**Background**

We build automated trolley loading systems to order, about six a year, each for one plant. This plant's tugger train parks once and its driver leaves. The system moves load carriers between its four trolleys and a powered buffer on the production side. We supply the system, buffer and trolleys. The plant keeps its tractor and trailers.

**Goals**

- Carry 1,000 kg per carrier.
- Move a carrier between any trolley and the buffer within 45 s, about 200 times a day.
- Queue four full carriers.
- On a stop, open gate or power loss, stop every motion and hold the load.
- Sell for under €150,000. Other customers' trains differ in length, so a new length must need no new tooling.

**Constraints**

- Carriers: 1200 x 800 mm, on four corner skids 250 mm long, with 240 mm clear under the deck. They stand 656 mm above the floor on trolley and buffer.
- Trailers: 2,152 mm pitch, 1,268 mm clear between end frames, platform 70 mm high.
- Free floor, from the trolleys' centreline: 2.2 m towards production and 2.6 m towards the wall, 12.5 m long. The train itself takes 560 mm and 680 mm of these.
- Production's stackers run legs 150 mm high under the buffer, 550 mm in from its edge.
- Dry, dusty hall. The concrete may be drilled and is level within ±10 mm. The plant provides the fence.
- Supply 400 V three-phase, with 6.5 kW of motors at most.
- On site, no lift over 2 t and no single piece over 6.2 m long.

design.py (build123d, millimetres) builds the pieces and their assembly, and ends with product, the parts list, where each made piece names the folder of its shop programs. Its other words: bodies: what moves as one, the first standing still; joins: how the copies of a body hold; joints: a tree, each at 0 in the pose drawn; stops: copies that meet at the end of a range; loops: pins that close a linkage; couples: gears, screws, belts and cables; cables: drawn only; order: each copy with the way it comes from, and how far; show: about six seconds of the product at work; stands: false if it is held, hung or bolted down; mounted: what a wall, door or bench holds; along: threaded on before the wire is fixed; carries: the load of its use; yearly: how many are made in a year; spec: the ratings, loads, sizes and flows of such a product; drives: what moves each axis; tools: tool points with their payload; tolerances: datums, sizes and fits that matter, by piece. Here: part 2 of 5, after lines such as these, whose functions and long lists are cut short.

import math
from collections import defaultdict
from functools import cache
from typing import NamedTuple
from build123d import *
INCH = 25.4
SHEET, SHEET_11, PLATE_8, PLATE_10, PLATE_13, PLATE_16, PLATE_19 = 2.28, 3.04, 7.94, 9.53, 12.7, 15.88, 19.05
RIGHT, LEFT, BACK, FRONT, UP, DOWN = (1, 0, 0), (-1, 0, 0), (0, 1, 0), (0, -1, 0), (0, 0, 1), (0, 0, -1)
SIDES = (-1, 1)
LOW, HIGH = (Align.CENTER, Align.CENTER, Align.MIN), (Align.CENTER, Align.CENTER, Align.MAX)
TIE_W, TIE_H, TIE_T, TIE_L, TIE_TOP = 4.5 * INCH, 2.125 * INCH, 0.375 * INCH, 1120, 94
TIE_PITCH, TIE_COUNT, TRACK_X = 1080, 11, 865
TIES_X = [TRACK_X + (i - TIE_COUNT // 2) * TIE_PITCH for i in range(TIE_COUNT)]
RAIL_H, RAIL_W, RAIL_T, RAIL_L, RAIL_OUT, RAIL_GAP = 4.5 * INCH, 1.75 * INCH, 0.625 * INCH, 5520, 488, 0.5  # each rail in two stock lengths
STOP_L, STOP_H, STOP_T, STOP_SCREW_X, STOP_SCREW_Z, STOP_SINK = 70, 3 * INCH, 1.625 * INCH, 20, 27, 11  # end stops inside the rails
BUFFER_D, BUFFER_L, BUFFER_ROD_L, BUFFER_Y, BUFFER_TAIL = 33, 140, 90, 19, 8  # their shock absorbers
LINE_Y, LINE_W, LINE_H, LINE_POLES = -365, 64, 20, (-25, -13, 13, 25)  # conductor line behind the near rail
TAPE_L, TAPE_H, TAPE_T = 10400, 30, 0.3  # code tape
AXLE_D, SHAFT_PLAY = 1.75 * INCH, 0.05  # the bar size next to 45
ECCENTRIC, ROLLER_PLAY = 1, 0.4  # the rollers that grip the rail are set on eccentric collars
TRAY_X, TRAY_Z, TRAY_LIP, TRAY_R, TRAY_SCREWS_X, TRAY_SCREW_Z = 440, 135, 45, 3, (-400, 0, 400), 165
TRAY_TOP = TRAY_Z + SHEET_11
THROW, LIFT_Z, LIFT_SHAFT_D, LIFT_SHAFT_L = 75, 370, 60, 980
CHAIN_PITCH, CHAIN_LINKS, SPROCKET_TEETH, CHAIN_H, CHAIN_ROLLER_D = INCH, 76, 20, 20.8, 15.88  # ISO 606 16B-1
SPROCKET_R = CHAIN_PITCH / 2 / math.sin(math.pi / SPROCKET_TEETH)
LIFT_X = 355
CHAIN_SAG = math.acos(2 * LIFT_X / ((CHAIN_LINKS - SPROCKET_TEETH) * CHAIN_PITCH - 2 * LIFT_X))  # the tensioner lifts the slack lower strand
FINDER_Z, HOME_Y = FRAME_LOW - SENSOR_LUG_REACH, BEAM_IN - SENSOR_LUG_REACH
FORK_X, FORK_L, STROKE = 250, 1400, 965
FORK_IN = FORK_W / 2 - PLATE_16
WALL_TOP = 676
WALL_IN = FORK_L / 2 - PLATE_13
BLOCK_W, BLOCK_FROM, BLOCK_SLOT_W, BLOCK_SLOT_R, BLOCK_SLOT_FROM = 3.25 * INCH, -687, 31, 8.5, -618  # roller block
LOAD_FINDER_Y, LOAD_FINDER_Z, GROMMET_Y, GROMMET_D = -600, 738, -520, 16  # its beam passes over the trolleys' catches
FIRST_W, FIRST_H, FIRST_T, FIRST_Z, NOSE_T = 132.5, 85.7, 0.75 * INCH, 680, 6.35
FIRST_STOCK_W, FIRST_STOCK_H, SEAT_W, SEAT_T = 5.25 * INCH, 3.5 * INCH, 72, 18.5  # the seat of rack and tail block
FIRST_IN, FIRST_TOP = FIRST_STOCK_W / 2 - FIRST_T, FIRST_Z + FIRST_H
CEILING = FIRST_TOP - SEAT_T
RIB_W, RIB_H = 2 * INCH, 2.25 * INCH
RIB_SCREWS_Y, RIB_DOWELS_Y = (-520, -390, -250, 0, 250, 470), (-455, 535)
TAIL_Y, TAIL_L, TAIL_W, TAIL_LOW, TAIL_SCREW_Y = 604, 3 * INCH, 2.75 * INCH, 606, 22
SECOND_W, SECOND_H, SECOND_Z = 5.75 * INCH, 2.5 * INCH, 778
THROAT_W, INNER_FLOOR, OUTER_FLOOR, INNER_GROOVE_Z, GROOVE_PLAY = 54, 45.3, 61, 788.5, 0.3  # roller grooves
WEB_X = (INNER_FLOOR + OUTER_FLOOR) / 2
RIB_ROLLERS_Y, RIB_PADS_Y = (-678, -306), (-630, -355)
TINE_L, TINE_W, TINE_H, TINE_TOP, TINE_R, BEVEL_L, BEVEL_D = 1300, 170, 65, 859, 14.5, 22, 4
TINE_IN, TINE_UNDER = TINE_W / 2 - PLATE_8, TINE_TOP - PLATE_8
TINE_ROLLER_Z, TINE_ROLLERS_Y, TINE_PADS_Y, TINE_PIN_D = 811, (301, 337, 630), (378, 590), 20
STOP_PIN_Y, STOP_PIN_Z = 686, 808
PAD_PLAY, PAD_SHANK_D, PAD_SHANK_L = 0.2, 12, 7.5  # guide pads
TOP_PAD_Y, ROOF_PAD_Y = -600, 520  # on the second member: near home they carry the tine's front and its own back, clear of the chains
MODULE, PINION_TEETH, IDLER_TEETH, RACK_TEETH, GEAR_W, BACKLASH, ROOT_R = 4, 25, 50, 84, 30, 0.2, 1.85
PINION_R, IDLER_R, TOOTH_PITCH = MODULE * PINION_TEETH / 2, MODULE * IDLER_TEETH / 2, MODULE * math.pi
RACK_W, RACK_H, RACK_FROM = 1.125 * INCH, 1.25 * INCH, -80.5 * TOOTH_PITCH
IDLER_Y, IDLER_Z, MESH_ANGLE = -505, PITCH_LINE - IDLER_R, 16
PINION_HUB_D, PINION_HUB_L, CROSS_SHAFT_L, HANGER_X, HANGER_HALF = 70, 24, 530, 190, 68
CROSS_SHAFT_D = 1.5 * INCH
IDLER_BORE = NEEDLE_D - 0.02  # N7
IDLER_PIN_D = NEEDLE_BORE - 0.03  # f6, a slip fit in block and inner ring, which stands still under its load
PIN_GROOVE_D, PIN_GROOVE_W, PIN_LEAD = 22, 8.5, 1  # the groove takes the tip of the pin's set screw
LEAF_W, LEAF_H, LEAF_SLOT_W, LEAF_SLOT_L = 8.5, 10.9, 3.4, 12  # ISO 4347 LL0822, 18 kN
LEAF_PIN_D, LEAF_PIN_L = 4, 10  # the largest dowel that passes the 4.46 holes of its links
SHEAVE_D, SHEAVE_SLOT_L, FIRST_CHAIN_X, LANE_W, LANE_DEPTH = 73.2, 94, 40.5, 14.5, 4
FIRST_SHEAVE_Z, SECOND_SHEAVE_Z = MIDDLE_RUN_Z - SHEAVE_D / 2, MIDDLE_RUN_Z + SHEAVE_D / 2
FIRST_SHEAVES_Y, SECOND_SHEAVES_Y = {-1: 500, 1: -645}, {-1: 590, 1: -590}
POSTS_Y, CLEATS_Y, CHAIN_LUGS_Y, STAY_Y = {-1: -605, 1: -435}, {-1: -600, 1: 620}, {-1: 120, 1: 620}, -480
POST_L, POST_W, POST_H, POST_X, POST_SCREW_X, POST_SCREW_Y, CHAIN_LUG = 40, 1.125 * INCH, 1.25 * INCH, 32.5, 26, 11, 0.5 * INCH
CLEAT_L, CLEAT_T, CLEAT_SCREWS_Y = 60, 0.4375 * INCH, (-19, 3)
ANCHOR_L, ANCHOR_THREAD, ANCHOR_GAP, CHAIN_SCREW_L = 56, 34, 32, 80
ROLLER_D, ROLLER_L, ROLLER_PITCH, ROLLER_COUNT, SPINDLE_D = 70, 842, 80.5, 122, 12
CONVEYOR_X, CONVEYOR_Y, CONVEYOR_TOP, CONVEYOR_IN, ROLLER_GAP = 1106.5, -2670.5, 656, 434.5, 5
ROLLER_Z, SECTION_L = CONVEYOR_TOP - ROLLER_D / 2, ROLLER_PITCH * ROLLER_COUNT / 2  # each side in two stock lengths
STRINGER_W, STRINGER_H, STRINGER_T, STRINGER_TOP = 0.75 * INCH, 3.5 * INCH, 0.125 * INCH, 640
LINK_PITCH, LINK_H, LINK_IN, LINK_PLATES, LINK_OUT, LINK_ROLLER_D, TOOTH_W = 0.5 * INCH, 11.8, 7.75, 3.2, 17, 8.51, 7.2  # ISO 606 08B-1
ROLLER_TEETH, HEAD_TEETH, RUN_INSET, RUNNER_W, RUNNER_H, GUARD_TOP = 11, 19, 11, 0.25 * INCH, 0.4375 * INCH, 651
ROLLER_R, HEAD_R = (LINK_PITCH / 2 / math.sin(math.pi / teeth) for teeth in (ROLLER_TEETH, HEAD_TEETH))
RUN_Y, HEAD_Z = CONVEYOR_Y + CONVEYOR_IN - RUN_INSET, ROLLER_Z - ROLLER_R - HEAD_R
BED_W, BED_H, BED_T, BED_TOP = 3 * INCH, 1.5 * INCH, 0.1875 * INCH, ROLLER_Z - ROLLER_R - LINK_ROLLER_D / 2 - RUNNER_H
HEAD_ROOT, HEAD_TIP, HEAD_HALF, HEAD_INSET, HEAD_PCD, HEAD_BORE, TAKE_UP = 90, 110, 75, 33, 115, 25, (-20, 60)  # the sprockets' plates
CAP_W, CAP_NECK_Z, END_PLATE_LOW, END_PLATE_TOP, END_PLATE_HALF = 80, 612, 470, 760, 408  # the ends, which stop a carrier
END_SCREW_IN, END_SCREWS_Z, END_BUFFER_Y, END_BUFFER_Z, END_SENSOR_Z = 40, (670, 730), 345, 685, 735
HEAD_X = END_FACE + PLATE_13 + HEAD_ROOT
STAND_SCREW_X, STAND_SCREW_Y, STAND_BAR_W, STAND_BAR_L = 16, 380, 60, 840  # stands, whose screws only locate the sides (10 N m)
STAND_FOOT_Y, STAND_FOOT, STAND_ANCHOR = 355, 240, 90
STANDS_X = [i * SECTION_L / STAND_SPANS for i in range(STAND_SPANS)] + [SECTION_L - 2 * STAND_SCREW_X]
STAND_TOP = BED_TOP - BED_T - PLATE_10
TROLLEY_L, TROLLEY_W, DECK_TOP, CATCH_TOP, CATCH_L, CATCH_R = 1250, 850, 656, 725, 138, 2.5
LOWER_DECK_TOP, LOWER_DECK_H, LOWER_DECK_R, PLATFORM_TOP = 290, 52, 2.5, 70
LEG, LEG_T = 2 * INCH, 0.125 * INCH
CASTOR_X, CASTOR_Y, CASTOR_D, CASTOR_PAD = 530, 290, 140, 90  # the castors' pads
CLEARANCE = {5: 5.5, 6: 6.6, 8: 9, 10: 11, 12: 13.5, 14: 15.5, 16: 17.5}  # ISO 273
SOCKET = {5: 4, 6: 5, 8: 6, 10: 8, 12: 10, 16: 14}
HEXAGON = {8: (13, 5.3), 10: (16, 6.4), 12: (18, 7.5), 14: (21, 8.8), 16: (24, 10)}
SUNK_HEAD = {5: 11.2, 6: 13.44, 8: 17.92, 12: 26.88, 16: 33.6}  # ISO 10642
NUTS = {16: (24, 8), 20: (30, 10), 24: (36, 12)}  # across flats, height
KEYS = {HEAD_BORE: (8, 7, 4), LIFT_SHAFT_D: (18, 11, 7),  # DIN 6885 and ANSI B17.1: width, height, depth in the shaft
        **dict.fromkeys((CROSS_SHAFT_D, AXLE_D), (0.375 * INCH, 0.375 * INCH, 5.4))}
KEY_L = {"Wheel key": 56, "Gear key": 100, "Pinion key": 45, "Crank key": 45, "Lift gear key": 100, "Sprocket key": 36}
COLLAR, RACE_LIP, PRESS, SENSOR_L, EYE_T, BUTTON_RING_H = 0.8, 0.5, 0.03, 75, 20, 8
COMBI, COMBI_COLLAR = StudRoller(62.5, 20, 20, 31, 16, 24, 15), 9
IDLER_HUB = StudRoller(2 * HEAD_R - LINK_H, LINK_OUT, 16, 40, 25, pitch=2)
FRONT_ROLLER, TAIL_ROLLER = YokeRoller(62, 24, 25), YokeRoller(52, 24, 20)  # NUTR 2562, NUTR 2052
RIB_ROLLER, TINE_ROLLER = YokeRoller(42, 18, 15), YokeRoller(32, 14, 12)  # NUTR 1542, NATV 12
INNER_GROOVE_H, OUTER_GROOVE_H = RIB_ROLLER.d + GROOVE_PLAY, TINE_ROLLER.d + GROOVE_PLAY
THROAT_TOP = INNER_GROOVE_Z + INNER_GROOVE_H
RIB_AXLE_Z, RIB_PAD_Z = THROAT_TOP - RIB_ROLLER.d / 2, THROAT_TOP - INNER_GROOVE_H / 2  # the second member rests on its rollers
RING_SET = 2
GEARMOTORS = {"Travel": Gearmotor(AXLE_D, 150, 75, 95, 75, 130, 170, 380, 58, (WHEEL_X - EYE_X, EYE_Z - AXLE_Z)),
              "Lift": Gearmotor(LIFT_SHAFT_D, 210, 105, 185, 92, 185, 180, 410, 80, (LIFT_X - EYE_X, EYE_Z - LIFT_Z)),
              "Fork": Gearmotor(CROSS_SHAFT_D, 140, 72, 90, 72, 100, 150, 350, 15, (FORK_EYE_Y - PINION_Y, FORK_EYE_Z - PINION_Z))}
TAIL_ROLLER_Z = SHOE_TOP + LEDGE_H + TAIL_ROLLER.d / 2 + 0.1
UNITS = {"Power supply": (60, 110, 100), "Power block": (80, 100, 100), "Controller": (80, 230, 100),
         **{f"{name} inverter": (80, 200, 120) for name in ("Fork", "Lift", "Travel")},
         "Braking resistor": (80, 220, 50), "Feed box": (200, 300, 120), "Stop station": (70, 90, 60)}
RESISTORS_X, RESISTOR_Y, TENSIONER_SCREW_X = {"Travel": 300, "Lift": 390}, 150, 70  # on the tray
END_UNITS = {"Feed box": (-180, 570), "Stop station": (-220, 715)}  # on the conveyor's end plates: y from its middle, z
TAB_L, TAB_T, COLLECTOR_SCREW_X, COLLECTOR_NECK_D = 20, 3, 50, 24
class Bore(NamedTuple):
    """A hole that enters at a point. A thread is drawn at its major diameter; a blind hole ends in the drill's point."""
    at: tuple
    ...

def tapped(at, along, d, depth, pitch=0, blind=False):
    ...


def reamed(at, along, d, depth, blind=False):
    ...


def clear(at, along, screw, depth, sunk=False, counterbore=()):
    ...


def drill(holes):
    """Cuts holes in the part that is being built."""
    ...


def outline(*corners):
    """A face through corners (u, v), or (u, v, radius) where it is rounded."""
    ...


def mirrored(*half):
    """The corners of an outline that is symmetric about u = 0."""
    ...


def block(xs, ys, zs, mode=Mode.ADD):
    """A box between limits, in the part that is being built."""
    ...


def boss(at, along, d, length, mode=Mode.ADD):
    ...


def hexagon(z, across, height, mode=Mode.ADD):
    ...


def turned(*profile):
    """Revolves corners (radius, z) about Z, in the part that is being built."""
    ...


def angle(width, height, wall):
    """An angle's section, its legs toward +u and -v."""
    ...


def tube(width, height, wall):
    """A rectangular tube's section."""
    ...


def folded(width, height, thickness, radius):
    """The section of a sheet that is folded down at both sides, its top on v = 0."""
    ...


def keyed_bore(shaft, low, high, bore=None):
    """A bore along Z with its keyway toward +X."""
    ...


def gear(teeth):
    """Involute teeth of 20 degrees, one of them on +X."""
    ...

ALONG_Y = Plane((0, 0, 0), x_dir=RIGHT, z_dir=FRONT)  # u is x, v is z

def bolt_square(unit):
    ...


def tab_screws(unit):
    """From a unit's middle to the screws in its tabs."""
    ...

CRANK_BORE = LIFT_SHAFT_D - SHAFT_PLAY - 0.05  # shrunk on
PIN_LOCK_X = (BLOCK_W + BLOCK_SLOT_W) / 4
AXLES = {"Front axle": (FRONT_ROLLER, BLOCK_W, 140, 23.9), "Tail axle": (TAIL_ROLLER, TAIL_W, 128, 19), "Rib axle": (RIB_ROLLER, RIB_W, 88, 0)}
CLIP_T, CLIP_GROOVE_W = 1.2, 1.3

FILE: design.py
POST_HOLES = [*(clear((POST_SCREW_X - POST_X, side * POST_SCREW_Y, POST_H), DOWN, 8, POST_H) for side in SIDES),
              clear((FIRST_CHAIN_X - POST_X, POST_L / 2, FIRST_SHEAVE_Z - SHEAVE_D / 2 - WALL_TOP), FRONT, 6, POST_L)]


@cache
def make_chain_post():
    """A chain's tension screw passes through it."""
    with BuildPart() as post:
        Box(POST_W, POST_L, POST_H, align=LOW)
        drill(POST_HOLES)
    return post.part


@cache
def make_idler():
    with BuildPart() as idler:
        extrude(gear(IDLER_TEETH), GEAR_W, dir=UP)
        drill([Bore((0, 0, GEAR_W), DOWN, IDLER_BORE, GEAR_W, sink=IDLER_BORE + 1)])
    return idler.part


@cache
def make_idler_pin():
    """As long as the roller block is wide: pushed in flush, its groove stands over the set screw."""
    with BuildPart() as pin:
        Cylinder(IDLER_PIN_D / 2, BLOCK_W)
        chamfer(pin.edges().filter_by(GeomType.CIRCLE), PIN_LEAD)
        with BuildSketch(Plane.XZ):
            with Locations((PIN_GROOVE_D / 2, PIN_LOCK_X)):
                Rectangle(IDLER_PIN_D - PIN_GROOVE_D, PIN_GROOVE_W, align=(Align.MIN, Align.CENTER))
        revolve(axis=Axis.Z, mode=Mode.SUBTRACT)
    return pin.part


PINION_HOLES = [tapped((-PINION_HUB_D / 2, 0, GEAR_W + PINION_HUB_L / 2), RIGHT, 8, (PINION_HUB_D - CROSS_SHAFT_D) / 2 + 1)]


@cache
def make_pinion():
    with BuildPart() as pinion:
        extrude(gear(PINION_TEETH), GEAR_W, dir=UP)
        boss((0, 0, GEAR_W), UP, PINION_HUB_D, PINION_HUB_L)
        keyed_bore(CROSS_SHAFT_D, 0, GEAR_W + PINION_HUB_L)
        drill(PINION_HOLES)
    return pinion.part


# ---------------------------------------------------------------- fork: moving members

class Sheave(NamedTuple):
    width: float
    rim: float
    pin_d: float
    bush_l: float

    @property
    def bore(self):
        return self.pin_d + 2

    @property
    def slot_w(self):
        return self.width + 1


SHEAVES = {"Sheave": Sheave(13, 2, 16, 12), "Web sheave": Sheave(9, 0, 12, 9)}  # in the second member's webs, the slot guides the chain
SHEAVE_PIN_L = 15


def cleat_screws(side, y):
    """The screws of a chain's cleat or stay stand in line with the second member's web."""
    return [(side * WEB_X, y - side * v) for v in CLEAT_SCREWS_Y]


LEG_W = FIRST_W / 2 - FIRST_IN
NOSE_SCREWS = [(side * (FIRST_IN + LEG_W / 2), FIRST_H / 2) for side in SIDES]
FIRST_HOLES = [*(clear((0, y, FIRST_H), DOWN, 12, SEAT_T) for y in RIB_SCREWS_Y),
               *(clear((0, TAIL_Y + side * TAIL_SCREW_Y, FIRST_H), DOWN, 16, SEAT_T) for side in SIDES),
               *(reamed((0, y, FIRST_H), DOWN, 16 - PRESS, SEAT_T) for y in RIB_DOWELS_Y),
               *(tapped((x, y, FIRST_H), DOWN, 5, 11, blind=True) for side in SIDES for x, y in cleat_screws(side, STAY_Y)),
               *(reamed((side * FIRST_W / 2, y, FIRST_SHEAVE_Z - FIRST_Z), (-side, 0, 0), SHEAVES["Sheave"].pin_d - PRESS, LEG_W) for side, y in FIRST_SHEAVES_Y.items()),
               *(tapped((x, NOSE_T - FORK_L / 2, z), BACK, 6, 14, blind=True) for x, z in NOSE_SCREWS)]


@cache
def make_first_member():
    """The edges of its legs run on the front rollers."""
    with BuildPart() as member:
        with BuildSketch(ALONG_Y.offset(-FORK_L / 2)):
            Rectangle(FIRST_W, FIRST_H, align=(Align.CENTER, Align.MIN))
            Rectangle(2 * FIRST_IN, FIRST_H - FIRST_T, align=(Align.CENTER, Align.MIN), mode=Mode.SUBTRACT)
            Rectangle(SEAT_W, FIRST_H - SEAT_T, align=(Align.CENTER, Align.MIN), mode=Mode.SUBTRACT)
        extrude(amount=FORK_L - NOSE_T)
        with BuildSketch(Plane.XY.offset(FIRST_H)):
            with Locations(*((side * FIRST_CHAIN_X, y) for side, y in FIRST_SHEAVES_Y.items())):
                SlotOverall(SHEAVE_SLOT_L, SHEAVES["Sheave"].slot_w, rotation=90)
        extrude(amount=-FIRST_T, mode=Mode.SUBTRACT)
        drill(FIRST_HOLES)
    return member.part


NOSE_HOLES = [clear((x, z, NOSE_T), DOWN, 6, NOSE_T, sunk=True) for x, z in NOSE_SCREWS]


@cache
def make_nose_plate():
    with BuildPart() as nose:
        with BuildSketch():
            Rectangle(FIRST_W, FIRST_H, align=(Align.CENTER, Align.MIN))
        extrude(amount=NOSE_T)
        drill(NOSE_HOLES)
    return nose.part


RIB_HOLES = [*(clear((0, y, RIB_H), DOWN, 12, RIB_H, counterbore=(20, 16)) for y in RIB_SCREWS_Y),
             *(clear((0, TAIL_Y + side * TAIL_SCREW_Y, RIB_H), DOWN, 16, RIB_H, counterbore=(26, 23)) for side in SIDES),
             *(reamed((0, y, 0), UP, 16, 24, blind=True) for y in RIB_DOWELS_Y),
             *(reamed((RIB_W / 2, y, RIB_AXLE_Z - FIRST_TOP), LEFT, RIB_ROLLER.axle_hole, RIB_W) for y in RIB_ROLLERS_Y),
             *(reamed((RIB_W / 2, y, RIB_PAD_Z - FIRST_TOP), LEFT, PAD_SHANK_D, RIB_W) for y in RIB_PADS_Y)]


@cache
def make_rib():
    with BuildPart() as rib:
        Box(RIB_W, FORK_L, RIB_H, align=LOW)
        drill(RIB_HOLES)
    return rib.part


RACK_Y = IDLER_Y + STROKE  # the gap that meets the idler with the forks out
RACK_HOLES = [tapped((0, y - RACK_Y, 0), DOWN, 12, 13, blind=True) for y in RIB_SCREWS_Y]


@cache
def make_rack():
    """Its back on z = 0, a gap on y = 0."""
    lean, line = math.tan(math.radians(20)), MODULE - RACK_H
    half = TOOTH_PITCH / 4 + BACKLASH / 2
    gap = mirrored((-half - MODULE * lean, -RACK_H), (1.25 * MODULE * lean - half, line + 1.25 * MODULE))
    teeth = [(RACK_FROM + (i + 0.5) * TOOTH_PITCH + u, v) for i in range(RACK_TEETH) for u, v in gap]
    end = RACK_FROM + RACK_TEETH * TOOTH_PITCH
    with BuildPart() as rack:
        extrude(Plane.YZ * outline((RACK_FROM, 0), (RACK_FROM, -RACK_H), *teeth, (end, -RACK_H), (end, 0)), RACK_W / 2, both=True)
        drill(RACK_HOLES)
    return rack.part


TAIL_H = CEILING - TAIL_LOW
FLAG_HOLE = tapped((0, HOME_Y - TAIL_Y, 0), UP, 12, 20, blind=True)  # for the bolt whose head the home switch sees
TAIL_HOLES = [FLAG_HOLE, reamed((TAIL_W / 2, 0, TAIL_ROLLER_Z - TAIL_LOW), LEFT, TAIL_ROLLER.axle_hole, TAIL_W),
              *(tapped((0, side * TAIL_SCREW_Y, TAIL_H), DOWN, 16, 32, blind=True) for side in SIDES)]


@cache
def make_tail_block():
    with BuildPart() as tail:
        Box(TAIL_W, TAIL_L, TAIL_H, align=LOW)
        drill(TAIL_HOLES)
    return tail.part


WEB_T, ROOF_T = OUTER_FLOOR - INNER_FLOOR, SECOND_Z + SECOND_H - THROAT_TOP
TOP_PAD_HOLE = reamed((0, TOP_PAD_Y, SECOND_H), DOWN, PAD_SHANK_D, ROOF_T)
ROOF_PAD_HOLE = reamed((0, ROOF_PAD_Y, SECOND_H - ROOF_T), UP, PAD_SHANK_D, ROOF_T)
SECOND_HOLES = [*(reamed((side * OUTER_FLOOR, y, SECOND_SHEAVE_Z - SECOND_Z), (-side, 0, 0), SHEAVES["Web sheave"].pin_d - PRESS, WEB_T)
                  for side, y in SECOND_SHEAVES_Y.items()),
                *(reamed((side * OUTER_FLOOR, end * STOP_PIN_Y, STOP_PIN_Z - SECOND_Z), (-side, 0, 0), 10, WEB_T) for side in SIDES for end in SIDES),
                *(tapped((x, y, 0), UP, 8, 11, blind=True) for side, cleat_y in CLEATS_Y.items() for x, y in cleat_screws(side, cleat_y)),
                TOP_PAD_HOLE, ROOF_PAD_HOLE]


@cache
def make_second_member():
    """The rib's rollers run in its inner grooves and the tine's in its outer ones; the tine's chains lie in lanes on its top."""
    with BuildPart() as member:
        with BuildSketch(ALONG_Y):
            Rectangle(SECOND_W, SECOND_H, align=(Align.CENTER, Align.MIN))
            Rectangle(THROAT_W, THROAT_TOP - SECOND_Z, align=(Align.CENTER, Align.MIN), mode=Mode.SUBTRACT)
            with Locations((0, RIB_PAD_Z - SECOND_Z)):
                Rectangle(2 * INNER_FLOOR, INNER_GROOVE_H, mode=Mode.SUBTRACT)
            with Locations(*((side * SECOND_W / 2, TINE_ROLLER_Z - SECOND_Z) for side in SIDES)):
                Rectangle(SECOND_W - 2 * OUTER_FLOOR, OUTER_GROOVE_H, mode=Mode.SUBTRACT)
            with Locations(*((side * WEB_X, SECOND_H) for side in SIDES)):
                Rectangle(LANE_W, 2 * LANE_DEPTH, mode=Mode.SUBTRACT)
        extrude(amount=FORK_L / 2, both=True)
        with BuildSketch():
            with Locations(*((side * WEB_X, y) for side, y in SECOND_SHEAVES_Y.items())):
                SlotOverall(SHEAVE_SLOT_L, SHEAVES["Web sheave"].slot_w, rotation=90)
        extrude(amount=SECOND_H, mode=Mode.SUBTRACT)
        drill(SECOND_HOLES)
    return member.part


TINE_HOLES = [*(Bore((side * TINE_W / 2, y, TINE_ROLLER_Z - TINE_TOP), (-side, 0, 0), TINE_PIN_D, PLATE_8, "ream") for side in SIDES for y in TINE_ROLLERS_Y),
              *(reamed((side * TINE_W / 2, y, TINE_ROLLER_Z - TINE_TOP), (-side, 0, 0), PAD_SHANK_D, PLATE_8) for side in SIDES for y in TINE_PADS_Y)]


@cache
def make_tine():
    tip = -TINE_L / 2
    with BuildPart() as tine:
        extrude(ALONG_Y * folded(TINE_W, TINE_H, PLATE_8, TINE_R), TINE_L / 2, both=True)
        extrude(Plane.YZ * outline((tip, 0), (tip, -BEVEL_D), (tip + BEVEL_L, 0)), TINE_W, both=True, mode=Mode.SUBTRACT)
        for side in SIDES:
            edge = side * TINE_W / 2
            extrude(outline((edge, tip), (edge - side * BEVEL_D, tip), (edge, tip + BEVEL_L)), TINE_H, dir=DOWN, mode=Mode.SUBTRACT)
        drill(TINE_HOLES)
    return tine.part


TINE_PIN_PROFILE = [(TINE_ROLLER.axle_d / 2 - 0.5, TINE_ROLLER.overall), (TINE_ROLLER.axle_d / 2, TINE_ROLLER.overall - 0.5),
                    (TINE_ROLLER.axle_d / 2, 0), ((TINE_PIN_D - PRESS) / 2, 0), ((TINE_PIN_D - PRESS) / 2, -PLATE_8)]


@cache
def make_tine_pin():
    """Its thick end is welded into the tine's flange, and the weld ground flush."""
    with BuildPart() as pin:
        turned((0, TINE_ROLLER.overall), *TINE_PIN_PROFILE, (0, -PLATE_8))
    return pin.part


CHAIN_LUG_HOLES = [clear((0, POST_L / 2, TINE_UNDER - SECOND_SHEAVE_Z - SHEAVE_D / 2), FRONT, 6, POST_L)]


@cache
def make_chain_lug():
    """Welded under the tine; a chain's tension screw passes through it."""
    with BuildPart() as lug:
        Box(CHAIN_LUG, POST_L, CHAIN_LUG, align=LOW)
        drill(CHAIN_LUG_HOLES)
    return lug.part


class ChainEnd(NamedTuple):
    """Its slot, at the +Y end, takes a leaf chain's last inner link."""
    xs: tuple
    length: float
    chain_x: float
    screw: int = 0


CLEAT_CHAIN_X = FIRST_CHAIN_X - WEB_X
CHAIN_ENDS = {"Chain cleat": ChainEnd((CLEAT_CHAIN_X - CLEAT_T / 2, CLEAT_CHAIN_X - CLEAT_T / 2 + 1.125 * INCH), CLEAT_L, CLEAT_CHAIN_X, 8),
              "Chain stay": ChainEnd((-0.5625 * INCH / 2, 0.5625 * INCH / 2), CLEAT_L, 0, 5),
              "Chain anchor": ChainEnd((-CLEAT_T / 2, CLEAT_T / 2), ANCHOR_L, 0)}


def chain_end_holes(name):
    """The pin's hole, then those of the screws that hold it down or of the one that draws it tight."""
    (left, right), length, _, screw_d = CHAIN_ENDS[name]
    pin = reamed((left, (length - LEAF_SLOT_L) / 2, CLEAT_T / 2), RIGHT, LEAF_PIN_D - PRESS, right - left)
    if screw_d:
        return [pin, *(clear((0, y, CLEAT_T), DOWN, screw_d, CLEAT_T, sunk=True) for y in CLEAT_SCREWS_Y)]
    return [pin, tapped((0, -length / 2, CLEAT_T / 2), BACK, 6, ANCHOR_THREAD, blind=True)]


@cache
def make_chain_end(name):
    xs, length, chain_x, _ = CHAIN_ENDS[name]
    with BuildPart() as end:
        block(xs, (-length / 2, length / 2), (0, CLEAT_T))
        with BuildSketch():
            with Locations((chain_x, length / 2)):
                SlotOverall(2 * LEAF_SLOT_L + LEAF_SLOT_W, LEAF_SLOT_W, rotation=90)
        extrude(amount=CLEAT_T, mode=Mode.SUBTRACT)
        drill(chain_end_holes(name))
    return end.part


TREAD_R = (SHEAVE_D - LEAF_H) / 2
RIM_R = TREAD_R + 3


@cache
def make_sheave(name):
    sheave = SHEAVES[name]
    half = [(sheave.bore / 2, 0), *([(RIM_R, 0), (RIM_R, sheave.rim)] if sheave.rim else []), (TREAD_R, sheave.rim)]
    with BuildPart() as wheel:
        turned(*half, *((r, sheave.width - z) for r, z in reversed(half)))
    return wheel.part


# Diameter and height of the pads' heads; one that runs in a groove is just under its rollers' size, and also keeps the groove from lifting
PADS = {"Side pad": (29.6, FORK_IN - FIRST_W / 2 - PAD_PLAY), "Rib pad": (RIB_ROLLER.d - 0.4, INNER_FLOOR - RIB_W / 2 - PAD_PLAY),
        "Groove pad": (TINE_ROLLER.d - 0.4, TINE_IN - OUTER_FLOOR - PAD_PLAY),
        "Top pad": (80, TINE_UNDER - SECOND_Z - SECOND_H - PAD_PLAY), "Roof pad": (42, THROAT_TOP - FIRST_TOP - RIB_H - PAD_PLAY)}


def pad_profile(name):
    shank, (d, head) = PAD_SHANK_D / 2 + 0.045, PADS[name]
    return [(0, -PAD_SHANK_L), (shank - 0.5, -PAD_SHANK_L), (shank, 0.5 - PAD_SHANK_L), (shank, 0), (d / 2, 0), (d / 2, head - 1), (d / 2 - 1, head), (0, head)]


@cache
def make_pad(name):
    """A guide pad; its shank is pressed into a reamed hole."""
    with BuildPart() as pad:
        turned(*pad_profile(name))
    return pad.part


# ---------------------------------------------------------------- conveyor

STRINGER_HOLES = [Bore(((i + 0.5) * ROLLER_PITCH - SECTION_L / 2, 0, ROLLER_Z - STRINGER_TOP), FRONT, SPINDLE_D + 0.2, STRINGER_T) for i in range(ROLLER_COUNT // 2)]


@cache
def make_stringer():
    """A side of the conveyor, its inner face on y = 0 and its top on z = 0."""
    with BuildPart() as stringer:
        extrude(Plane((0, -STRINGER_W / 2, -STRINGER_H / 2), x_dir=BACK, z_dir=RIGHT) * tube(STRINGER_W, STRINGER_H, STRINGER_T), (SECTION_L - RAIL_GAP) / 2, both=True)
        drill(STRINGER_HOLES)
    return stringer.part


BED_SCREWS_X = [x - SECTION_L / 2 + side * STAND_SCREW_X for x in STANDS_X for side in SIDES]  # mirrored about its middle, so that it fits either way round
BED_HOLES = [tapped((side * x, CONVEYOR_IN - STAND_SCREW_Y, 0), DOWN, 8, BED_T) for side in SIDES for x in BED_SCREWS_X if x > 0]


# The bed angle stands on the stands. On the train's side it carries the chain, the return angle carries it back, and the guard covers the sprockets.
ANGLES = {"Bed angle": (BED_W, BED_H, BED_T), "Return angle": (1.5 * INCH, 2 * INCH, BED_T), "Chain guard": (0.75 * INCH, 0.75 * INCH, 0.125 * INCH)}


@cache
def make_angle(name):
    with BuildPart() as length:
        extrude(Plane.YZ * angle(*ANGLES[name]), (SECTION_L - RAIL_GAP) / 2, both=True)
        drill(BED_HOLES * (name == "Bed angle"))
    return length.part


@cache
def make_runner():
    """The chain's rollers run on its edge."""
    with BuildPart() as runner:
        Box(SECTION_L - RAIL_GAP, RUNNER_W, RUNNER_H, align=LOW)
    return runner.part


@cache
def make_stand_web():
    """A knee that leaves the floor under the conveyor's front free; u runs from the conveyor's middle toward the train."""
    half, heel, neck = STAND_BAR_L / 2, STAND_FOOT_Y + STAND_FOOT / 2 - 10, STAND_BAR_L / 2 - 25
    with BuildPart() as web:
        with BuildSketch():
            add(outline((-half, STAND_TOP), (-half, STAND_TOP - 30, 10), (60 - half, STAND_TOP - 34, 40), (heel - STAND_FOOT + 20, 110, 60),
                        (heel - STAND_FOOT + 20, PLATE_13), (heel, PLATE_13), (neck, STAND_TOP - 100, 60), (neck, STAND_TOP)))
            add(outline((-160, STAND_TOP - 70, 15), (neck - 80, 165, 30), (neck - 80, STAND_TOP - 70, 30)), mode=Mode.SUBTRACT)
        extrude(amount=PLATE_13)
    return web.part


@cache
def make_stand_bar():
    with BuildPart() as bar:
        with BuildSketch():
            RectangleRounded(STAND_BAR_W, STAND_BAR_L, 3)
            with GridLocations(2 * STAND_SCREW_X, 2 * STAND_SCREW_Y, 2, 2):
                Circle(CLEARANCE[8] / 2 + 0.5, mode=Mode.SUBTRACT)
        extrude(amount=PLATE_10)
    return bar.part


@cache
def make_stand_foot():
    with BuildPart() as foot:
        with BuildSketch():
            RectangleRounded(STAND_FOOT, STAND_FOOT, 10)
            with GridLocations(2 * STAND_ANCHOR, 2 * STAND_ANCHOR, 2, 2):
                Circle(CLEARANCE[16] / 2, mode=Mode.SUBTRACT)
        extrude(amount=PLATE_13)
    return foot.part


CAP_HOLES = [tapped((END_SCREW_IN, z, PLATE_13), DOWN, 12, PLATE_13) for z in END_SCREWS_Z]

@cache
def make_stringer_cap():
    """Closes a stringer's end and carries the end plate; u runs inward from the stringer's outer face."""
    low = STRINGER_TOP - STRINGER_H
    with BuildPart() as cap:
        with BuildSketch():
            add(outline((0, low), (STRINGER_W, low), (STRINGER_W, CAP_NECK_Z, 6), (CAP_W, STRINGER_TOP, 10), (CAP_W, END_PLATE_TOP, 10), (0, END_PLATE_TOP, 10)))
        extrude(amount=PLATE_13)
        drill(CAP_HOLES)
    return cap.part


CONVEYOR_OUT = CONVEYOR_IN + STRINGER_W
END_SCREWS = [(side * (CONVEYOR_OUT - END_SCREW_IN), z) for side in SIDES for z in END_SCREWS_Z]
END_PLATE_HOLES = [*(tapped((side * END_BUFFER_Y, END_BUFFER_Z, PLATE_13), DOWN, 8, PLATE_13) for side in SIDES),
                   tapped((-END_BUFFER_Y, END_SENSOR_Z, PLATE_13), DOWN, 18, PLATE_13, 1),
                   *(tapped((y + u, z, PLATE_13), DOWN, 5, PLATE_13) for unit, (y, z) in END_UNITS.items() for u in tab_screws(unit))]


@cache
def make_end_plate():
    """Stops a carrier, and carries the chain's sprocket; the chain passes beside its lower half."""
    with BuildPart() as plate:
        with BuildSketch():
            add(outline(*mirrored((END_PLATE_HALF, END_PLATE_LOW, 5), (END_PLATE_HALF, CAP_NECK_Z, 5), (CONVEYOR_OUT, CAP_NECK_Z, 5), (CONVEYOR_OUT, END_PLATE_TOP, 10))))
            with Locations(*END_SCREWS):
                Circle(CLEARANCE[12] / 2, mode=Mode.SUBTRACT)
        extrude(amount=PLATE_13)
        drill(END_PLATE_HOLES)
    return plate.part


HEAD_SCREWS = [Vector(HEAD_PCD / 2, 0).rotate(Axis.Z, 45 + 90 * i) for i in range(4)]
HEAD_PILOT_D, GUARD_SCREWS_X, GUARD_IN, GUARD_LAP, GUARD_R = 60, (-60, 80), 60, 3, 2.5
HEAD_HOLES = [tapped((x, side * HEAD_HALF, PLATE_10 / 2), (0, -side, 0), 5, 10, blind=True) for x in GUARD_SCREWS_X for side in SIDES]


@cache
def make_head_plate(end):
    """At the right end (1) it carries the gearmotor, at the left the idler sprocket in its take-up slot; its origin is on the sprocket."""
    with BuildPart() as plate:
        with BuildSketch():
            add(outline((-HEAD_ROOT, -HEAD_HALF), (HEAD_TIP, -HEAD_HALF, 5), (HEAD_TIP, HEAD_HALF, 5), (-HEAD_ROOT, HEAD_HALF)))
            if end > 0:
                Circle(HEAD_PILOT_D / 2 + 0.3, mode=Mode.SUBTRACT)
                with Locations(*HEAD_SCREWS):
                    Circle(CLEARANCE[8] / 2 + 0.5, mode=Mode.SUBTRACT)
            else:
                with Locations((sum(TAKE_UP) / 2, 0)):
                    SlotCenterToCenter(TAKE_UP[1] - TAKE_UP[0], CLEARANCE[16], mode=Mode.SUBTRACT)
        extrude(amount=PLATE_10)
        drill(HEAD_HOLES)
    return plate.part


EYE_BOLT_L, EYE_BOLT_T, EYE_BOLT_D = 160, 19, 32  # DIN 444 M16


@cache
def make_take_up_lug():
    """The nuts of the eye bolt that draws the chain tight bear on it."""
    with BuildPart() as lug:
        with BuildSketch():
            RectangleRounded(2 * PLATE_10 + EYE_BOLT_T, 44, 3)
            Circle(CLEARANCE[16] / 2, mode=Mode.SUBTRACT)
        extrude(amount=PLATE_13)
    return lug.part


GUARD_RELIEF, GUARD_SIDE_H, GUARD_END_H = GUARD_R + 2, GUARD_IN + SHEET + GUARD_LAP, GUARD_IN + SHEET - PLATE_10 - 1
GUARD_CUTS = [clear((x, side * (HEAD_HALF + SHEET), PLATE_10 / 2 - GUARD_IN - SHEET), (0, -side, 0), 5, SHEET) for x in GUARD_SCREWS_X for side in SIDES]


@cache
def make_sprocket_guard():
    """Folded round three edges of a sprocket's plate, its outer face on z = 0."""
    tip = HEAD_TIP + SHEET
    with BuildPart() as guard:
        extrude(Plane.YZ.offset(-HEAD_ROOT) * folded(2 * (HEAD_HALF + SHEET), GUARD_SIDE_H, SHEET, GUARD_R), HEAD_ROOT + HEAD_TIP - GUARD_RELIEF, dir=RIGHT)
        extrude(ALONG_Y * outline((0, 0), (tip, 0, GUARD_R + SHEET), (tip, -GUARD_END_H), (HEAD_TIP, -GUARD_END_H), (HEAD_TIP, -SHEET, GUARD_R), (0, -SHEET)),
                HEAD_HALF - GUARD_RELIEF, both=True)
        drill(GUARD_CUTS)
    return guard.part


# ---------------------------------------------------------------- trolleys

@cache
def make_lower_deck():
    """A tray, folded down all round between the legs, its top on z = 0."""
    with BuildPart() as deck:
        extrude(Plane.YZ * folded(TROLLEY_W, LOWER_DECK_H, SHEET, LOWER_DECK_R), TROLLEY_L / 2 - LEG, both=True)
        extrude(ALONG_Y * folded(TROLLEY_L, LOWER_DECK_H, SHEET, LOWER_DECK_R), TROLLEY_W / 2 - LEG, both=True)
    return deck.part


@cache
def make_top_deck():
    with BuildPart() as deck:
        with BuildSketch():
            RectangleRounded(TROLLEY_L, TROLLEY_W, CATCH_R + SHEET)
        extrude(amount=SHEET)
    return deck.part


CASTOR_PAD_Z = LOWER_DECK_TOP - LOWER_DECK_H
TROLLEY_TUBES = {"Leg": DECK_TOP - SHEET - CASTOR_PAD_Z - PLATE_16, "Side tube": TROLLEY_L - 2 * LEG, "End tube": TROLLEY_W - 2 * LEG}


@cache
def make_trolley_tube(name):
    with BuildPart() as length:
        extrude(tube(LEG, LEG, LEG_T), TROLLEY_TUBES[name] / 2, both=True)
    return length.part


@cache
def make_catch():
    """Stands on a corner of the deck, which is its origin, and keeps a load carrier's foot there."""
    with BuildPart() as catch:
        extrude(outline((0, 0, CATCH_R + SHEET), (CATCH_L, 0), (CATCH_L, SHEET), (SHEET, SHEET, CATCH_R), (SHEET, CATCH_L), (0, CATCH_L)), CATCH_TOP - DECK_TOP, dir=UP)
    return catch.part


CASTOR_PAD_HOLES = [tapped((0, 0, PLATE_16), DOWN, 16, PLATE_16)]


@cache
def make_castor_pad():
    """A leg stands on its corner; its origin is on the castor's stem."""
    x, y, half, seat = TROLLEY_L / 2 - CASTOR_X, TROLLEY_W / 2 - CASTOR_Y, CASTOR_PAD / 2, LEG - 8
    with BuildPart() as pad:
        with BuildSketch():
            add(outline((x, y, 1.5 * LEG_T), (x - seat, y), (-half, half, 20), (-half, -half, 20), (half, -half, 20), (x, y - seat)))
        extrude(amount=PLATE_16)
        drill(CASTOR_PAD_HOLES)
    return pad.part


# ---------------------------------------------------------------- bought parts

@cache
def make_screw(kind, d, length):
    """Its origin is the face that bears on the work, or the top of a countersunk head or set screw."""
    shank = [(0, -length), (d / 2 - 0.6, -length), (d / 2, 0.6 - length)]
    with BuildPart() as screw:
        if kind == "Bolt":
            turned(*shank, (d / 2, 0), (0, 0))
            hexagon(0, *HEXAGON[d])
        elif kind == "Cap screw":
            head = {5: 8.5, 6: 10, 8: 13, 10: 16}.get(d, 1.5 * d) / 2
            turned(*shank, (d / 2, 0), (head, 0), (head, 0.9 * d), (head - 0.1 * d, d), (0, d))
            hexagon(0.45 * d, SOCKET[d], d, Mode.SUBTRACT)
        elif kind == "Button screw":
            turned(*shank, (d / 2, 0), (0.95 * d, 0), (0.95 * d, 0.08 * d), (0.8 * d, 0.3 * d), (0.4 * d, 0.55 * d), (0, 0.55 * d))
            hexagon(0.2 * d, 0.6 * d, d, Mode.SUBTRACT)
        elif kind == "Sunk screw":
            turned(*shank, (d / 2, (d - SUNK_HEAD[d]) / 2), (SUNK_HEAD[d] / 2, 0), (0, 0))
            hexagon(-0.4 * d, {5: 3, 6: 4, 8: 5, 12: 8, 16: 10}[d], d, Mode.SUBTRACT)
        else:
            turned(*shank, (d / 2, 0), (0, 0))
            if kind == "Set screw":
                hexagon(-0.4 * length, d / 2, length, Mode.SUBTRACT)
    return screw.part


@cache
def make_nut(d):
    across, height = NUTS[d]
    with BuildPart() as nut:
        hexagon(0, across, height)
        boss((0, 0, 0), UP, d, height, Mode.SUBTRACT)
    return nut.part


@cache
def make_dowel(d, length, lead=None, puller=0):
    with BuildPart() as dowel:
        Cylinder(d / 2, length, align=LOW)
        chamfer(dowel.edges().filter_by(GeomType.CIRCLE), lead or 0.1 * d)
        if puller:
            drill([tapped((0, 0, length), DOWN, puller, 2 * puller, blind=True)])
    return dowel.part


@cache
def make_circlip(axle):
    roller, *_, groove_d = AXLES[axle]
    with BuildPart() as clip:
        with BuildSketch():
            with Locations((-0.6, 0)):
                Circle(roller.bore / 2 + 1.8)
            with Locations((roller.bore / 2 + 1, 0)):
                RectangleRounded(6, 12, 2)
            Circle(groove_d / 2, mode=Mode.SUBTRACT)
            Rectangle(roller.bore, 2, align=(Align.MIN, Align.CENTER), mode=Mode.SUBTRACT)
        extrude(amount=CLIP_T)
    return clip.part


@cache
def make_ring(bore, outside, length):
    with BuildPart() as ring:
        turned((bore / 2, 0), (outside / 2, 0), (outside / 2, length), (bore / 2, length))
    return ring.part


def make_bush(sheave):
    size = SHEAVES[sheave]
    return make_ring(size.pin_d + 0.04, size.bore, size.bush_l)


@cache
def make_key(name, shaft):
    """Along Z, on the floor of its keyway."""
    width, height, _ = KEYS[shaft]
    with BuildPart() as key:
        with BuildSketch(Plane.YZ):
            SlotOverall(KEY_L[name] - 0.1, width, rotation=90)
        extrude(amount=height)
    return key.part


def race_profile(roller, collar):
    """The outside of a track roller's fixed part."""
    lip, race, top = 0.36 * roller.d, 0.3 * roller.d, collar + roller.width
    return [(lip, 0), (lip, collar + 2), (race, collar + 2), (race, top - 2), (lip, top - 2)]


@cache
def make_roller_stud(roller, collar=COLLAR):
    """The fixed part of a stud-type track roller. A combination roller's stud carries the small side roller in its end."""
    radius, top, race = roller.thread / 2, collar + roller.width, race_profile(roller, collar)
    with BuildPart() as stud:
        turned((0, -roller.shank), (radius - 0.6, -roller.shank), (radius, 0.6 - roller.shank), (radius, 0), *race, (race[0][0], top), (0, top))
        if roller.cam_d:
            boss((ECCENTRIC, 0, 0), DOWN, roller.cam_d - 0.02, roller.cam_l)
        if roller == COMBI:
            boss((-8, 0, top - 7.8), RIGHT, 20, 16)
        else:
            hexagon(top - 5, {16: 8, 20: 10, 24: 14}[roller.thread], 5, Mode.SUBTRACT)
    return stud.part


@cache
def make_roller_race(roller):
    race = race_profile(roller, RACE_LIP)
    with BuildPart() as ring:
        turned((roller.bore / 2, 0), *race, (race[0][0], roller.overall), (roller.bore / 2, roller.overall))
    return ring.part


@cache
def make_roller_ring(roller, collar=COLLAR):
    d, width, *_ = roller
    top, lip, race = collar + width, 0.36 * d + 0.05, 0.3 * d + 0.05
    with BuildPart() as ring:
        turned((lip, collar), (d / 2 - 0.5, collar), (d / 2, collar + 0.5), (d / 2, top - 0.5), (d / 2 - 0.5, top), (lip, top), (lip, top - 2.05),
               (race, top - 2.05), (race, collar + 2.05), (lip, collar + 2.05))
    return ring.part


@cache
def make_bearing_housing(unit):
    with BuildPart() as housing:
        with BuildSketch():
            RectangleRounded(unit.square, unit.square, 14)
            with Locations(*bolt_square(unit)):
                Circle(unit.bolt / 2 + 1, mode=Mode.SUBTRACT)
        extrude(amount=unit.flange)
        boss((0, 0, 0), UP, unit.seat + 22, unit.height)
        boss((0, 0, 0), UP, unit.ring_d + 6, unit.height, Mode.SUBTRACT)
        boss((0, 0, 10), UP, unit.seat, unit.height - 16, Mode.SUBTRACT)
    return housing.part


def set_screw_seat(bore, outside, z):
    """The M8 hole of a locking collar, opposite the keyway."""
    return tapped((-outside / 2, 0, z), RIGHT, 8, (outside - bore) / 2 + 1)


def insert_seat(unit):
    return set_screw_seat(unit.bore, unit.ring_d, RING_SET + unit.ring_l - 7)


@cache
def make_bearing_insert(unit):
    with BuildPart() as insert:
        boss((0, 0, RING_SET), UP, unit.ring_d, unit.ring_l)
        boss((0, 0, 10.05), UP, unit.seat - 0.1, unit.height - 16.1)
        boss((0, 0, 0), UP, unit.bore, 2 * unit.ring_l, Mode.SUBTRACT)
        drill([insert_seat(unit)])
    return insert.part


def motor_plug(name):
    """Where a gearmotor's cable leaves its terminal box, toward +Z."""
    gear_ = GEARMOTORS[name]
    return gear_.front + gear_.motor_l / 2, -gear_.drop, gear_.motor_d / 2 + 62


@cache
def make_gearmotor(name):
    """A hollow-shaft helical-bevel gearmotor with brake, encoder and bushed torque arm: output along Z, motor along +X."""
    bore, width, back, front, top, bottom, motor_d, motor_l, drop, eye = GEARMOTORS[name]
    arm = Vector(eye)
    with BuildPart() as motor:
        extrude(outline((-back, top, 45), (-back, -bottom, 20), (front, -bottom, 10), (front, top, 30)), width / 2, both=True)
        boss((front, -drop, 0), RIGHT, motor_d - 16, motor_l - 20)
        with Locations(Plane((front + 30, -drop, 0), z_dir=RIGHT)):
            with PolarLocations(motor_d / 2 - 6, 24):
                Box(11, 3, motor_l / 2 - 40, align=LOW)
        boss((front, -drop, 0), RIGHT, motor_d, 20)
        boss((front + motor_l / 2, -drop, 0), RIGHT, motor_d, motor_l / 2 - 30)
        boss((front + motor_l - 30, -drop, 0), RIGHT, 70, 30)
        x, y, z = motor_plug(name)
        block((x - 55, x + 55), (y - 50, y + 50), (0, z - 20))
        boss((x, y, 0), UP, 26, z)
        with BuildSketch(Plane.XY.offset(-width / 2)):
            with Locations(arm / 2):
                SlotCenterToCenter(arm.length, 52, rotation=math.degrees(math.atan2(arm.Y, arm.X)))
            Circle(bore + 15)
        extrude(amount=-12)
        boss((*eye, -width / 2 - 12), UP, 52, EYE_T)
        boss((*eye, -width), UP, 16.4, 2 * width, Mode.SUBTRACT)
        boss((0, 0, -width), UP, bore + 20, 2 * width, Mode.SUBTRACT)
        boss((0, 0, -20), UP, bore + 50, 40, Mode.SUBTRACT)
    return motor.part


def output_seat(name):
    gear_ = GEARMOTORS[name]
    return set_screw_seat(gear_.bore, gear_.bore + 19.9, gear_.width / 2 + 10)


@cache
def make_gear_output(name):
    bore, width, *_ = GEARMOTORS[name]
    with BuildPart() as output:
        boss((0, 0, -width / 2 - 12), UP, bore + 19.9, width + 32)
        Cylinder(bore / 2 + 24.9, 39.9)
        keyed_bore(bore, -width, width)
        drill([output_seat(name)])
    return output.part


HEAD_GEAR_HOLES = [tapped((*tuple(spot)[:2], 0), DOWN, 8, 16, blind=True) for spot in HEAD_SCREWS]
HEAD_SHAFT_L, HEAD_HUB_D, HEAD_HUB_FROM, HEAD_PLUG = 56, 45, 12, (0, 130, -230)


@cache
def make_conveyor_gearmotor():
    with BuildPart() as motor:
        with BuildSketch():
            RectangleRounded(130, 130, 12)
        extrude(amount=-130)
        boss((0, 0, 0), UP, HEAD_PILOT_D, 4)
        boss((0, 0, -130), DOWN, 140, 220)
        block((-45, 45), (0, 110), (-275, -185))
        boss((0, 0, HEAD_PLUG[2]), BACK, 24, HEAD_PLUG[1])
        boss((0, 0, 4), DOWN, HEAD_BORE + 0.1, 44, Mode.SUBTRACT)
        boss((0, 0, -20), DOWN, 40.1, 20, Mode.SUBTRACT)
        drill(HEAD_GEAR_HOLES)
    return motor.part


@cache
def make_conveyor_gear_output():
    width, _, depth = KEYS[HEAD_BORE]
    with BuildPart() as shaft:
        boss((0, 0, -30), UP, HEAD_BORE - SHAFT_PLAY, HEAD_SHAFT_L + 30)
        boss((0, 0, -20.05), DOWN, 40, 19.9)
        with BuildSketch(Plane.YZ.offset(HEAD_BORE / 2 - depth)):
            with Locations((0, HEAD_INSET)):
                SlotOverall(KEY_L["Sprocket key"], width, rotation=90)
        extrude(amount=depth, mode=Mode.SUBTRACT)
    return shaft.part


@cache
def sprocket_teeth(teeth, pitch, roller_d):
    radius = pitch / 2 / math.sin(math.pi / teeth)
    with BuildSketch() as disc:
        Circle(radius + 0.2 * pitch)
        with PolarLocations(radius, teeth):
            Circle(roller_d / 2 + 0.2, mode=Mode.SUBTRACT)
            add(outline(*((u * roller_d, v * roller_d) for u, v in ((0, -0.47), (0.5, -0.7), (0.5, 0.7), (0, 0.47)))), mode=Mode.SUBTRACT)
    return disc.sketch


SPROCKET_W, SPROCKET_HUB_D, SPROCKET_HUB_TOP = 16.2, 100, 36
SPROCKET_SEAT = set_screw_seat(LIFT_SHAFT_D, SPROCKET_HUB_D, SPROCKET_HUB_TOP - 10)


@cache
def make_sprocket(keyed):
    """The second one is locked by a clamping bush, so that the cranks can be brought into phase."""
    with BuildPart() as sprocket:
        extrude(sprocket_teeth(SPROCKET_TEETH, CHAIN_PITCH, CHAIN_ROLLER_D), SPROCKET_W / 2, both=True)
        Cylinder(SPROCKET_R - CHAIN_H / 2, 26)
        boss((0, 0, -18), UP, SPROCKET_HUB_D + 20 * (not keyed), SPROCKET_HUB_TOP + 18)
        if keyed:
            keyed_bore(LIFT_SHAFT_D, -30, 40)
            drill([SPROCKET_SEAT])
        else:
            boss((0, 0, -30), UP, CRANK_BORE, 70, Mode.SUBTRACT)
            with Locations((0, 0, SPROCKET_HUB_TOP)):
                with PolarLocations(LIFT_SHAFT_D / 2 + 8, 8):
                    Cylinder(6.5, 8, align=LOW)
    return sprocket.part


def chain_crest(radius):
    """The height of the lift chain's lower strand over the tensioner, for a line that lies at radius on the sprockets."""
    return LIFT_X * math.tan(CHAIN_SAG) - radius / math.cos(CHAIN_SAG)


def chain_loop(radius):
    x, y = LIFT_X - radius * math.sin(CHAIN_SAG), -radius * math.cos(CHAIN_SAG)
    with BuildSketch() as loop:
        with BuildLine():
            Polyline((-x, y), (0, chain_crest(radius)), (x, y))
            for side in SIDES:
                ThreePointArc((side * x, y), (side * (LIFT_X + radius), 0), (side * LIFT_X, radius))
            Line((-LIFT_X, radius), (LIFT_X, radius))
        make_face()
    return loop.sketch


@cache
def make_lift_chain():
    links = [i * CHAIN_PITCH for i in range(-11, 12)]
    with BuildPart() as chain:
        for z in (-12.5, 8.5):
            extrude(Pos(0, 0, z) * chain_loop(SPROCKET_R + CHAIN_H / 2), 4, dir=UP)
            extrude(Pos(0, 0, z) * chain_loop(SPROCKET_R - CHAIN_H / 2 + 0.05), 4, dir=UP, mode=Mode.SUBTRACT)
        with Locations(*((x, y) for x in links for y in (SPROCKET_R, chain_crest(SPROCKET_R) - abs(x) * math.tan(CHAIN_SAG)))):
            Cylinder(CHAIN_ROLLER_D / 2, 30)
    return chain.part


@cache
def make_tensioner():
    """Springs in its box push the shoe up against the chain."""
    top, half = LIFT_Z + chain_crest(SPROCKET_R + CHAIN_H / 2) - TRAY_TOP - 0.05, TENSIONER_SCREW_X - TAB_L / 2
    eaves = top - half * math.tan(CHAIN_SAG)
    with BuildPart() as tensioner:
        Box(2 * half, 44, top - 60, align=LOW)
        Box(2 * (half + TAB_L), 44, TAB_T, align=LOW)
        extrude(ALONG_Y * outline((-half, top - 60), (half, top - 60), (half, eaves), (0, top), (-half, eaves)), 13, both=True)
        drill([clear((side * TENSIONER_SCREW_X, 0, TAB_T), DOWN, 5, TAB_T) for side in SIDES])
    return tensioner.part


HEAD_SEAT = set_screw_seat(HEAD_BORE, HEAD_HUB_D, HEAD_SHAFT_L - 8)
IDLER_COLLAR = HEAD_INSET - LINK_OUT / 2 - PLATE_10


@cache
def make_drive_sprocket():
    with BuildPart() as sprocket:
        extrude(Pos(0, 0, HEAD_INSET) * sprocket_teeth(HEAD_TEETH, LINK_PITCH, LINK_ROLLER_D), TOOTH_W / 2, both=True)
        boss((0, 0, HEAD_INSET - LINK_OUT / 2), UP, IDLER_HUB.d, LINK_OUT)
        boss((0, 0, HEAD_HUB_FROM), UP, HEAD_HUB_D, HEAD_SHAFT_L - HEAD_HUB_FROM)
        keyed_bore(HEAD_BORE, 0, HEAD_SHAFT_L)
        drill([HEAD_SEAT])
    return sprocket.part


@cache
def make_idler_sprocket():
    with BuildPart() as sprocket:
        extrude(Pos(0, 0, HEAD_INSET - PLATE_10) * sprocket_teeth(HEAD_TEETH, LINK_PITCH, LINK_ROLLER_D), TOOTH_W / 2, both=True)
        boss((0, 0, 0), UP, IDLER_HUB.d - 4, 2 * HEAD_INSET, Mode.SUBTRACT)
        add(make_roller_ring(IDLER_HUB, IDLER_COLLAR))
    return sprocket.part


@cache
def make_eye_bolt():
    with BuildPart() as bolt:
        Cylinder(EYE_BOLT_D / 2, EYE_BOLT_T, align=LOW)
        boss((0, 0, EYE_BOLT_T / 2), RIGHT, 16, EYE_BOLT_L)
        boss((0, 0, 0), UP, 16.1, EYE_BOLT_T, Mode.SUBTRACT)
    return bolt.part


@cache
def make_conveyor_chain():
    """Its two rows of plates, and of its rollers one at each sprocket and one under it on the return runner."""
    with BuildPart() as chain:
        with BuildSketch(Plane.XY.offset(-LINK_IN / 2 - LINK_PLATES), Plane.XY.offset(LINK_IN / 2)):
            SlotCenterToCenter(2 * HEAD_X, 2 * HEAD_R + LINK_H)
            SlotCenterToCenter(2 * HEAD_X, 2 * HEAD_R - LINK_H + 0.04, mode=Mode.SUBTRACT)
        extrude(amount=LINK_PLATES)
        with GridLocations(ROLLER_PITCH, 2 * HEAD_R, ROLLER_COUNT, 2):
            Cylinder(LINK_ROLLER_D / 2, LINK_IN + 1)
    return chain.part


ROLLER_END = CONVEYOR_IN - ROLLER_GAP


@cache
def make_conveyor_roller():
    """Its origin is in the conveyor's middle; the sprocket is at +Z."""
    with BuildPart() as roller:
        extrude(Pos(0, 0, RUN_Y - CONVEYOR_Y) * sprocket_teeth(ROLLER_TEETH, LINK_PITCH, LINK_ROLLER_D), TOOTH_W / 2, both=True)
        boss((0, 0, -ROLLER_END), UP, ROLLER_D, ROLLER_L)
        Cylinder(ROLLER_R - LINK_H / 2 - 0.02, 2 * ROLLER_END)
        Cylinder(SPINDLE_D / 2 + 0.05, 2 * ROLLER_END, mode=Mode.SUBTRACT)
        boss((0, 0, 20 - ROLLER_END), UP, ROLLER_D - 4, ROLLER_L - 40, Mode.SUBTRACT)
    return roller.part


@cache
def make_spindle():
    collar = [(SPINDLE_D / 2, ROLLER_END + 0.1), (9, ROLLER_END + 0.1), (9, CONVEYOR_IN - 0.1), (SPINDLE_D / 2, CONVEYOR_IN - 0.1),
              (SPINDLE_D / 2, CONVEYOR_IN + 10), (0, CONVEYOR_IN + 10)]
    with BuildPart() as spindle:
        turned(*collar, *((r, -z) for r, z in reversed(collar)))
    return spindle.part


@cache
def make_track_buffer():
    """Its origin is on the face of its end stop."""
    neck = BUFFER_L - BUFFER_TAIL - STOP_L
    tip = neck + BUFFER_ROD_L - 0.2
    with BuildPart() as buffer:
        turned((0, neck - BUFFER_L), (BUFFER_D / 2, neck - BUFFER_L), (BUFFER_D / 2, neck), (5, neck), (5, tip - 14), (12.5, tip - 14), (12.5, tip), (0, tip))
    return buffer.part


HOME_BUFFER_L = WALL_IN - TAIL_Y - TAIL_L / 2 - 0.2


@cache
def make_rubber_buffer():
    with BuildPart() as buffer:
        boss((0, 0, 0), UP, 40, HOME_BUFFER_L)
        boss((0, 0, 0), DOWN, 8, 12)
    return buffer.part


LINE_L = 2 * (RAIL_L - 85)
LINE_HOLES = [clear((x - TRACK_X, 0, LINE_H), DOWN, 6, LINE_H, sunk=True) for x in TIES_X]


@cache
def make_conductor_line():
    with BuildPart() as line:
        Box(LINE_L, LINE_W, LINE_H, align=LOW)
        for y in LINE_POLES:
            block((-LINE_L, LINE_L), (y - 3, y + 3), (LINE_H - 8, LINE_H), Mode.SUBTRACT)
        drill(LINE_HOLES)
    return line.part


COLLECTOR_HOLES = [tapped((side * COLLECTOR_SCREW_X, 0, 0), DOWN, 5, 9, blind=True) for side in SIDES]


@cache
def make_collector():
    """Its four shoes slide in the line's grooves."""
    with BuildPart() as collector:
        Box(130, LINE_W, 15, align=HIGH)
        for y in LINE_POLES:
            block((-40, 40), (y - 2, y + 2), (TIE_TOP + LINE_H - 8 + 0.05 - TRAY_Z, 0))
        boss((0, 0, 0), UP, COLLECTOR_NECK_D, 20)
        drill(COLLECTOR_HOLES)
    return collector.part


@cache
def make_code_tape():
    with BuildPart() as tape:
        Box(TAPE_L, TAPE_T, TAPE_H, align=(Align.CENTER, Align.MIN, Align.CENTER))
    return tape.part


PLUG_H, FIN_PITCH, FIN_DEPTH = 12, 10, 24
# Keyed sockets on top of each unit: x, y, diameter
SOCKETS = {"Power supply": {"mains": (10, 30, 14), "24 V": (-14, 0, 12)},
           "Power block": {"mains": (20, 30, 22), "drives": (-27, 30, 18), "supply": (10, -30, 14), "coils": (0, 0, 12)},
           "Controller": {"coils": (0, -100, 12), "24 V": (-14, -80, 12), "bus": (-14, 100, 12),
                          **{name: (20, 20 * i - 20, 12) for i, name in enumerate(("up", "down", "reader", "finder", "load", "home", "stop"))}},
           **{f"{name} inverter": {"in": (-27, -80, 18), "out": (-27, 85, 18), "bus in": (-14, -45, 12), "bus out": (-14, -15, 12), "motor": (0, 65, 22), "brake": (20, 20, 14)}
              for name in ("Fork", "Lift", "Travel")},
           "Braking resistor": {"brake": (0, 70, 14)},
           "Feed box": {"mains": (-60, 100, 34), "line": (-60, -110, 22), "conveyor": (-10, -110, 18), "gate": (60, -110, 12), "curtain": (60, -80, 12),
                        "right stop": (70, 10, 12), "right sensor": (70, 110, 12), "left stop": (20, 130, 12), "left sensor": (-5, 130, 12)},
           "Stop station": {"stop": (0, -30, 12)}}
MUSHROOM = [(15, 0), (15, 10), (10, 10), (10, 20), (20, 20), (20, 27), (14, 32), (0, 33)]


@cache
def make_unit(name):
    """A catalogue unit with a tab at each end and its sockets on top."""
    length, width, height = UNITS[name]
    with BuildPart() as unit:
        with BuildSketch():
            RectangleRounded(length, width, 4)
        extrude(amount=height)
        if "inverter" in name:  # its heat sink
            with Locations((0, 0, TAB_T)):
                with GridLocations(length - FIN_DEPTH, FIN_PITCH, 2, width // FIN_PITCH - 2):
                    Box(FIN_DEPTH, FIN_PITCH - 2, height - 15, align=LOW, mode=Mode.SUBTRACT)
        if name == "Stop station":
            turned((0, height), *((r, height + z) for r, z in MUSHROOM))
        Box(length - 16, width + 2 * TAB_L, TAB_T, align=LOW)
        drill([clear((0, y, TAB_T), DOWN, 5, TAB_T) for y in tab_screws(name)])
        for x, y, d in SOCKETS[name].values():
            boss((x, y, height), UP, d, PLUG_H)
    return unit.part


@cache
def make_gland():
    with BuildPart() as gland:
        turned((0, -8), (12.5, -8), (12.5, 0), (14, 0), (14, 21), (10, 26), (0, 26))
        for z in (0, 12):
            hexagon(z, 30, 6)
        boss((0, 0, -8), UP, 14.2, 34, Mode.SUBTRACT)
    return gland.part


@cache
def make_grommet():
    """The sheet's top lies on z = 0."""
    waist, lip = GROMMET_D / 2, GROMMET_D / 2 + 1.5
    with BuildPart() as grommet:
        turned((2.6, 2), (lip, 2), (lip, 0), (waist, 0), (waist, -SHEET), (lip, -SHEET), (waist - 1, -SHEET - 3), (2.6, -SHEET - 3))
    return grommet.part


@cache
def make_sensor():
    """An M18 barrel, its face on z = 0, with an M12 plug behind."""
    with BuildPart() as sensor:
        boss((0, 0, 0), DOWN, 18, SENSOR_L - 12)
        boss((0, 0, 0), DOWN, 12, SENSOR_L)
    return sensor.part


@cache
def make_stop_button():
    with BuildPart() as button:
        turned((0, -45), (11, -45), (11, 0), *MUSHROOM)
    return button.part


CASTOR_H = CASTOR_PAD_Z - PLATFORM_TOP
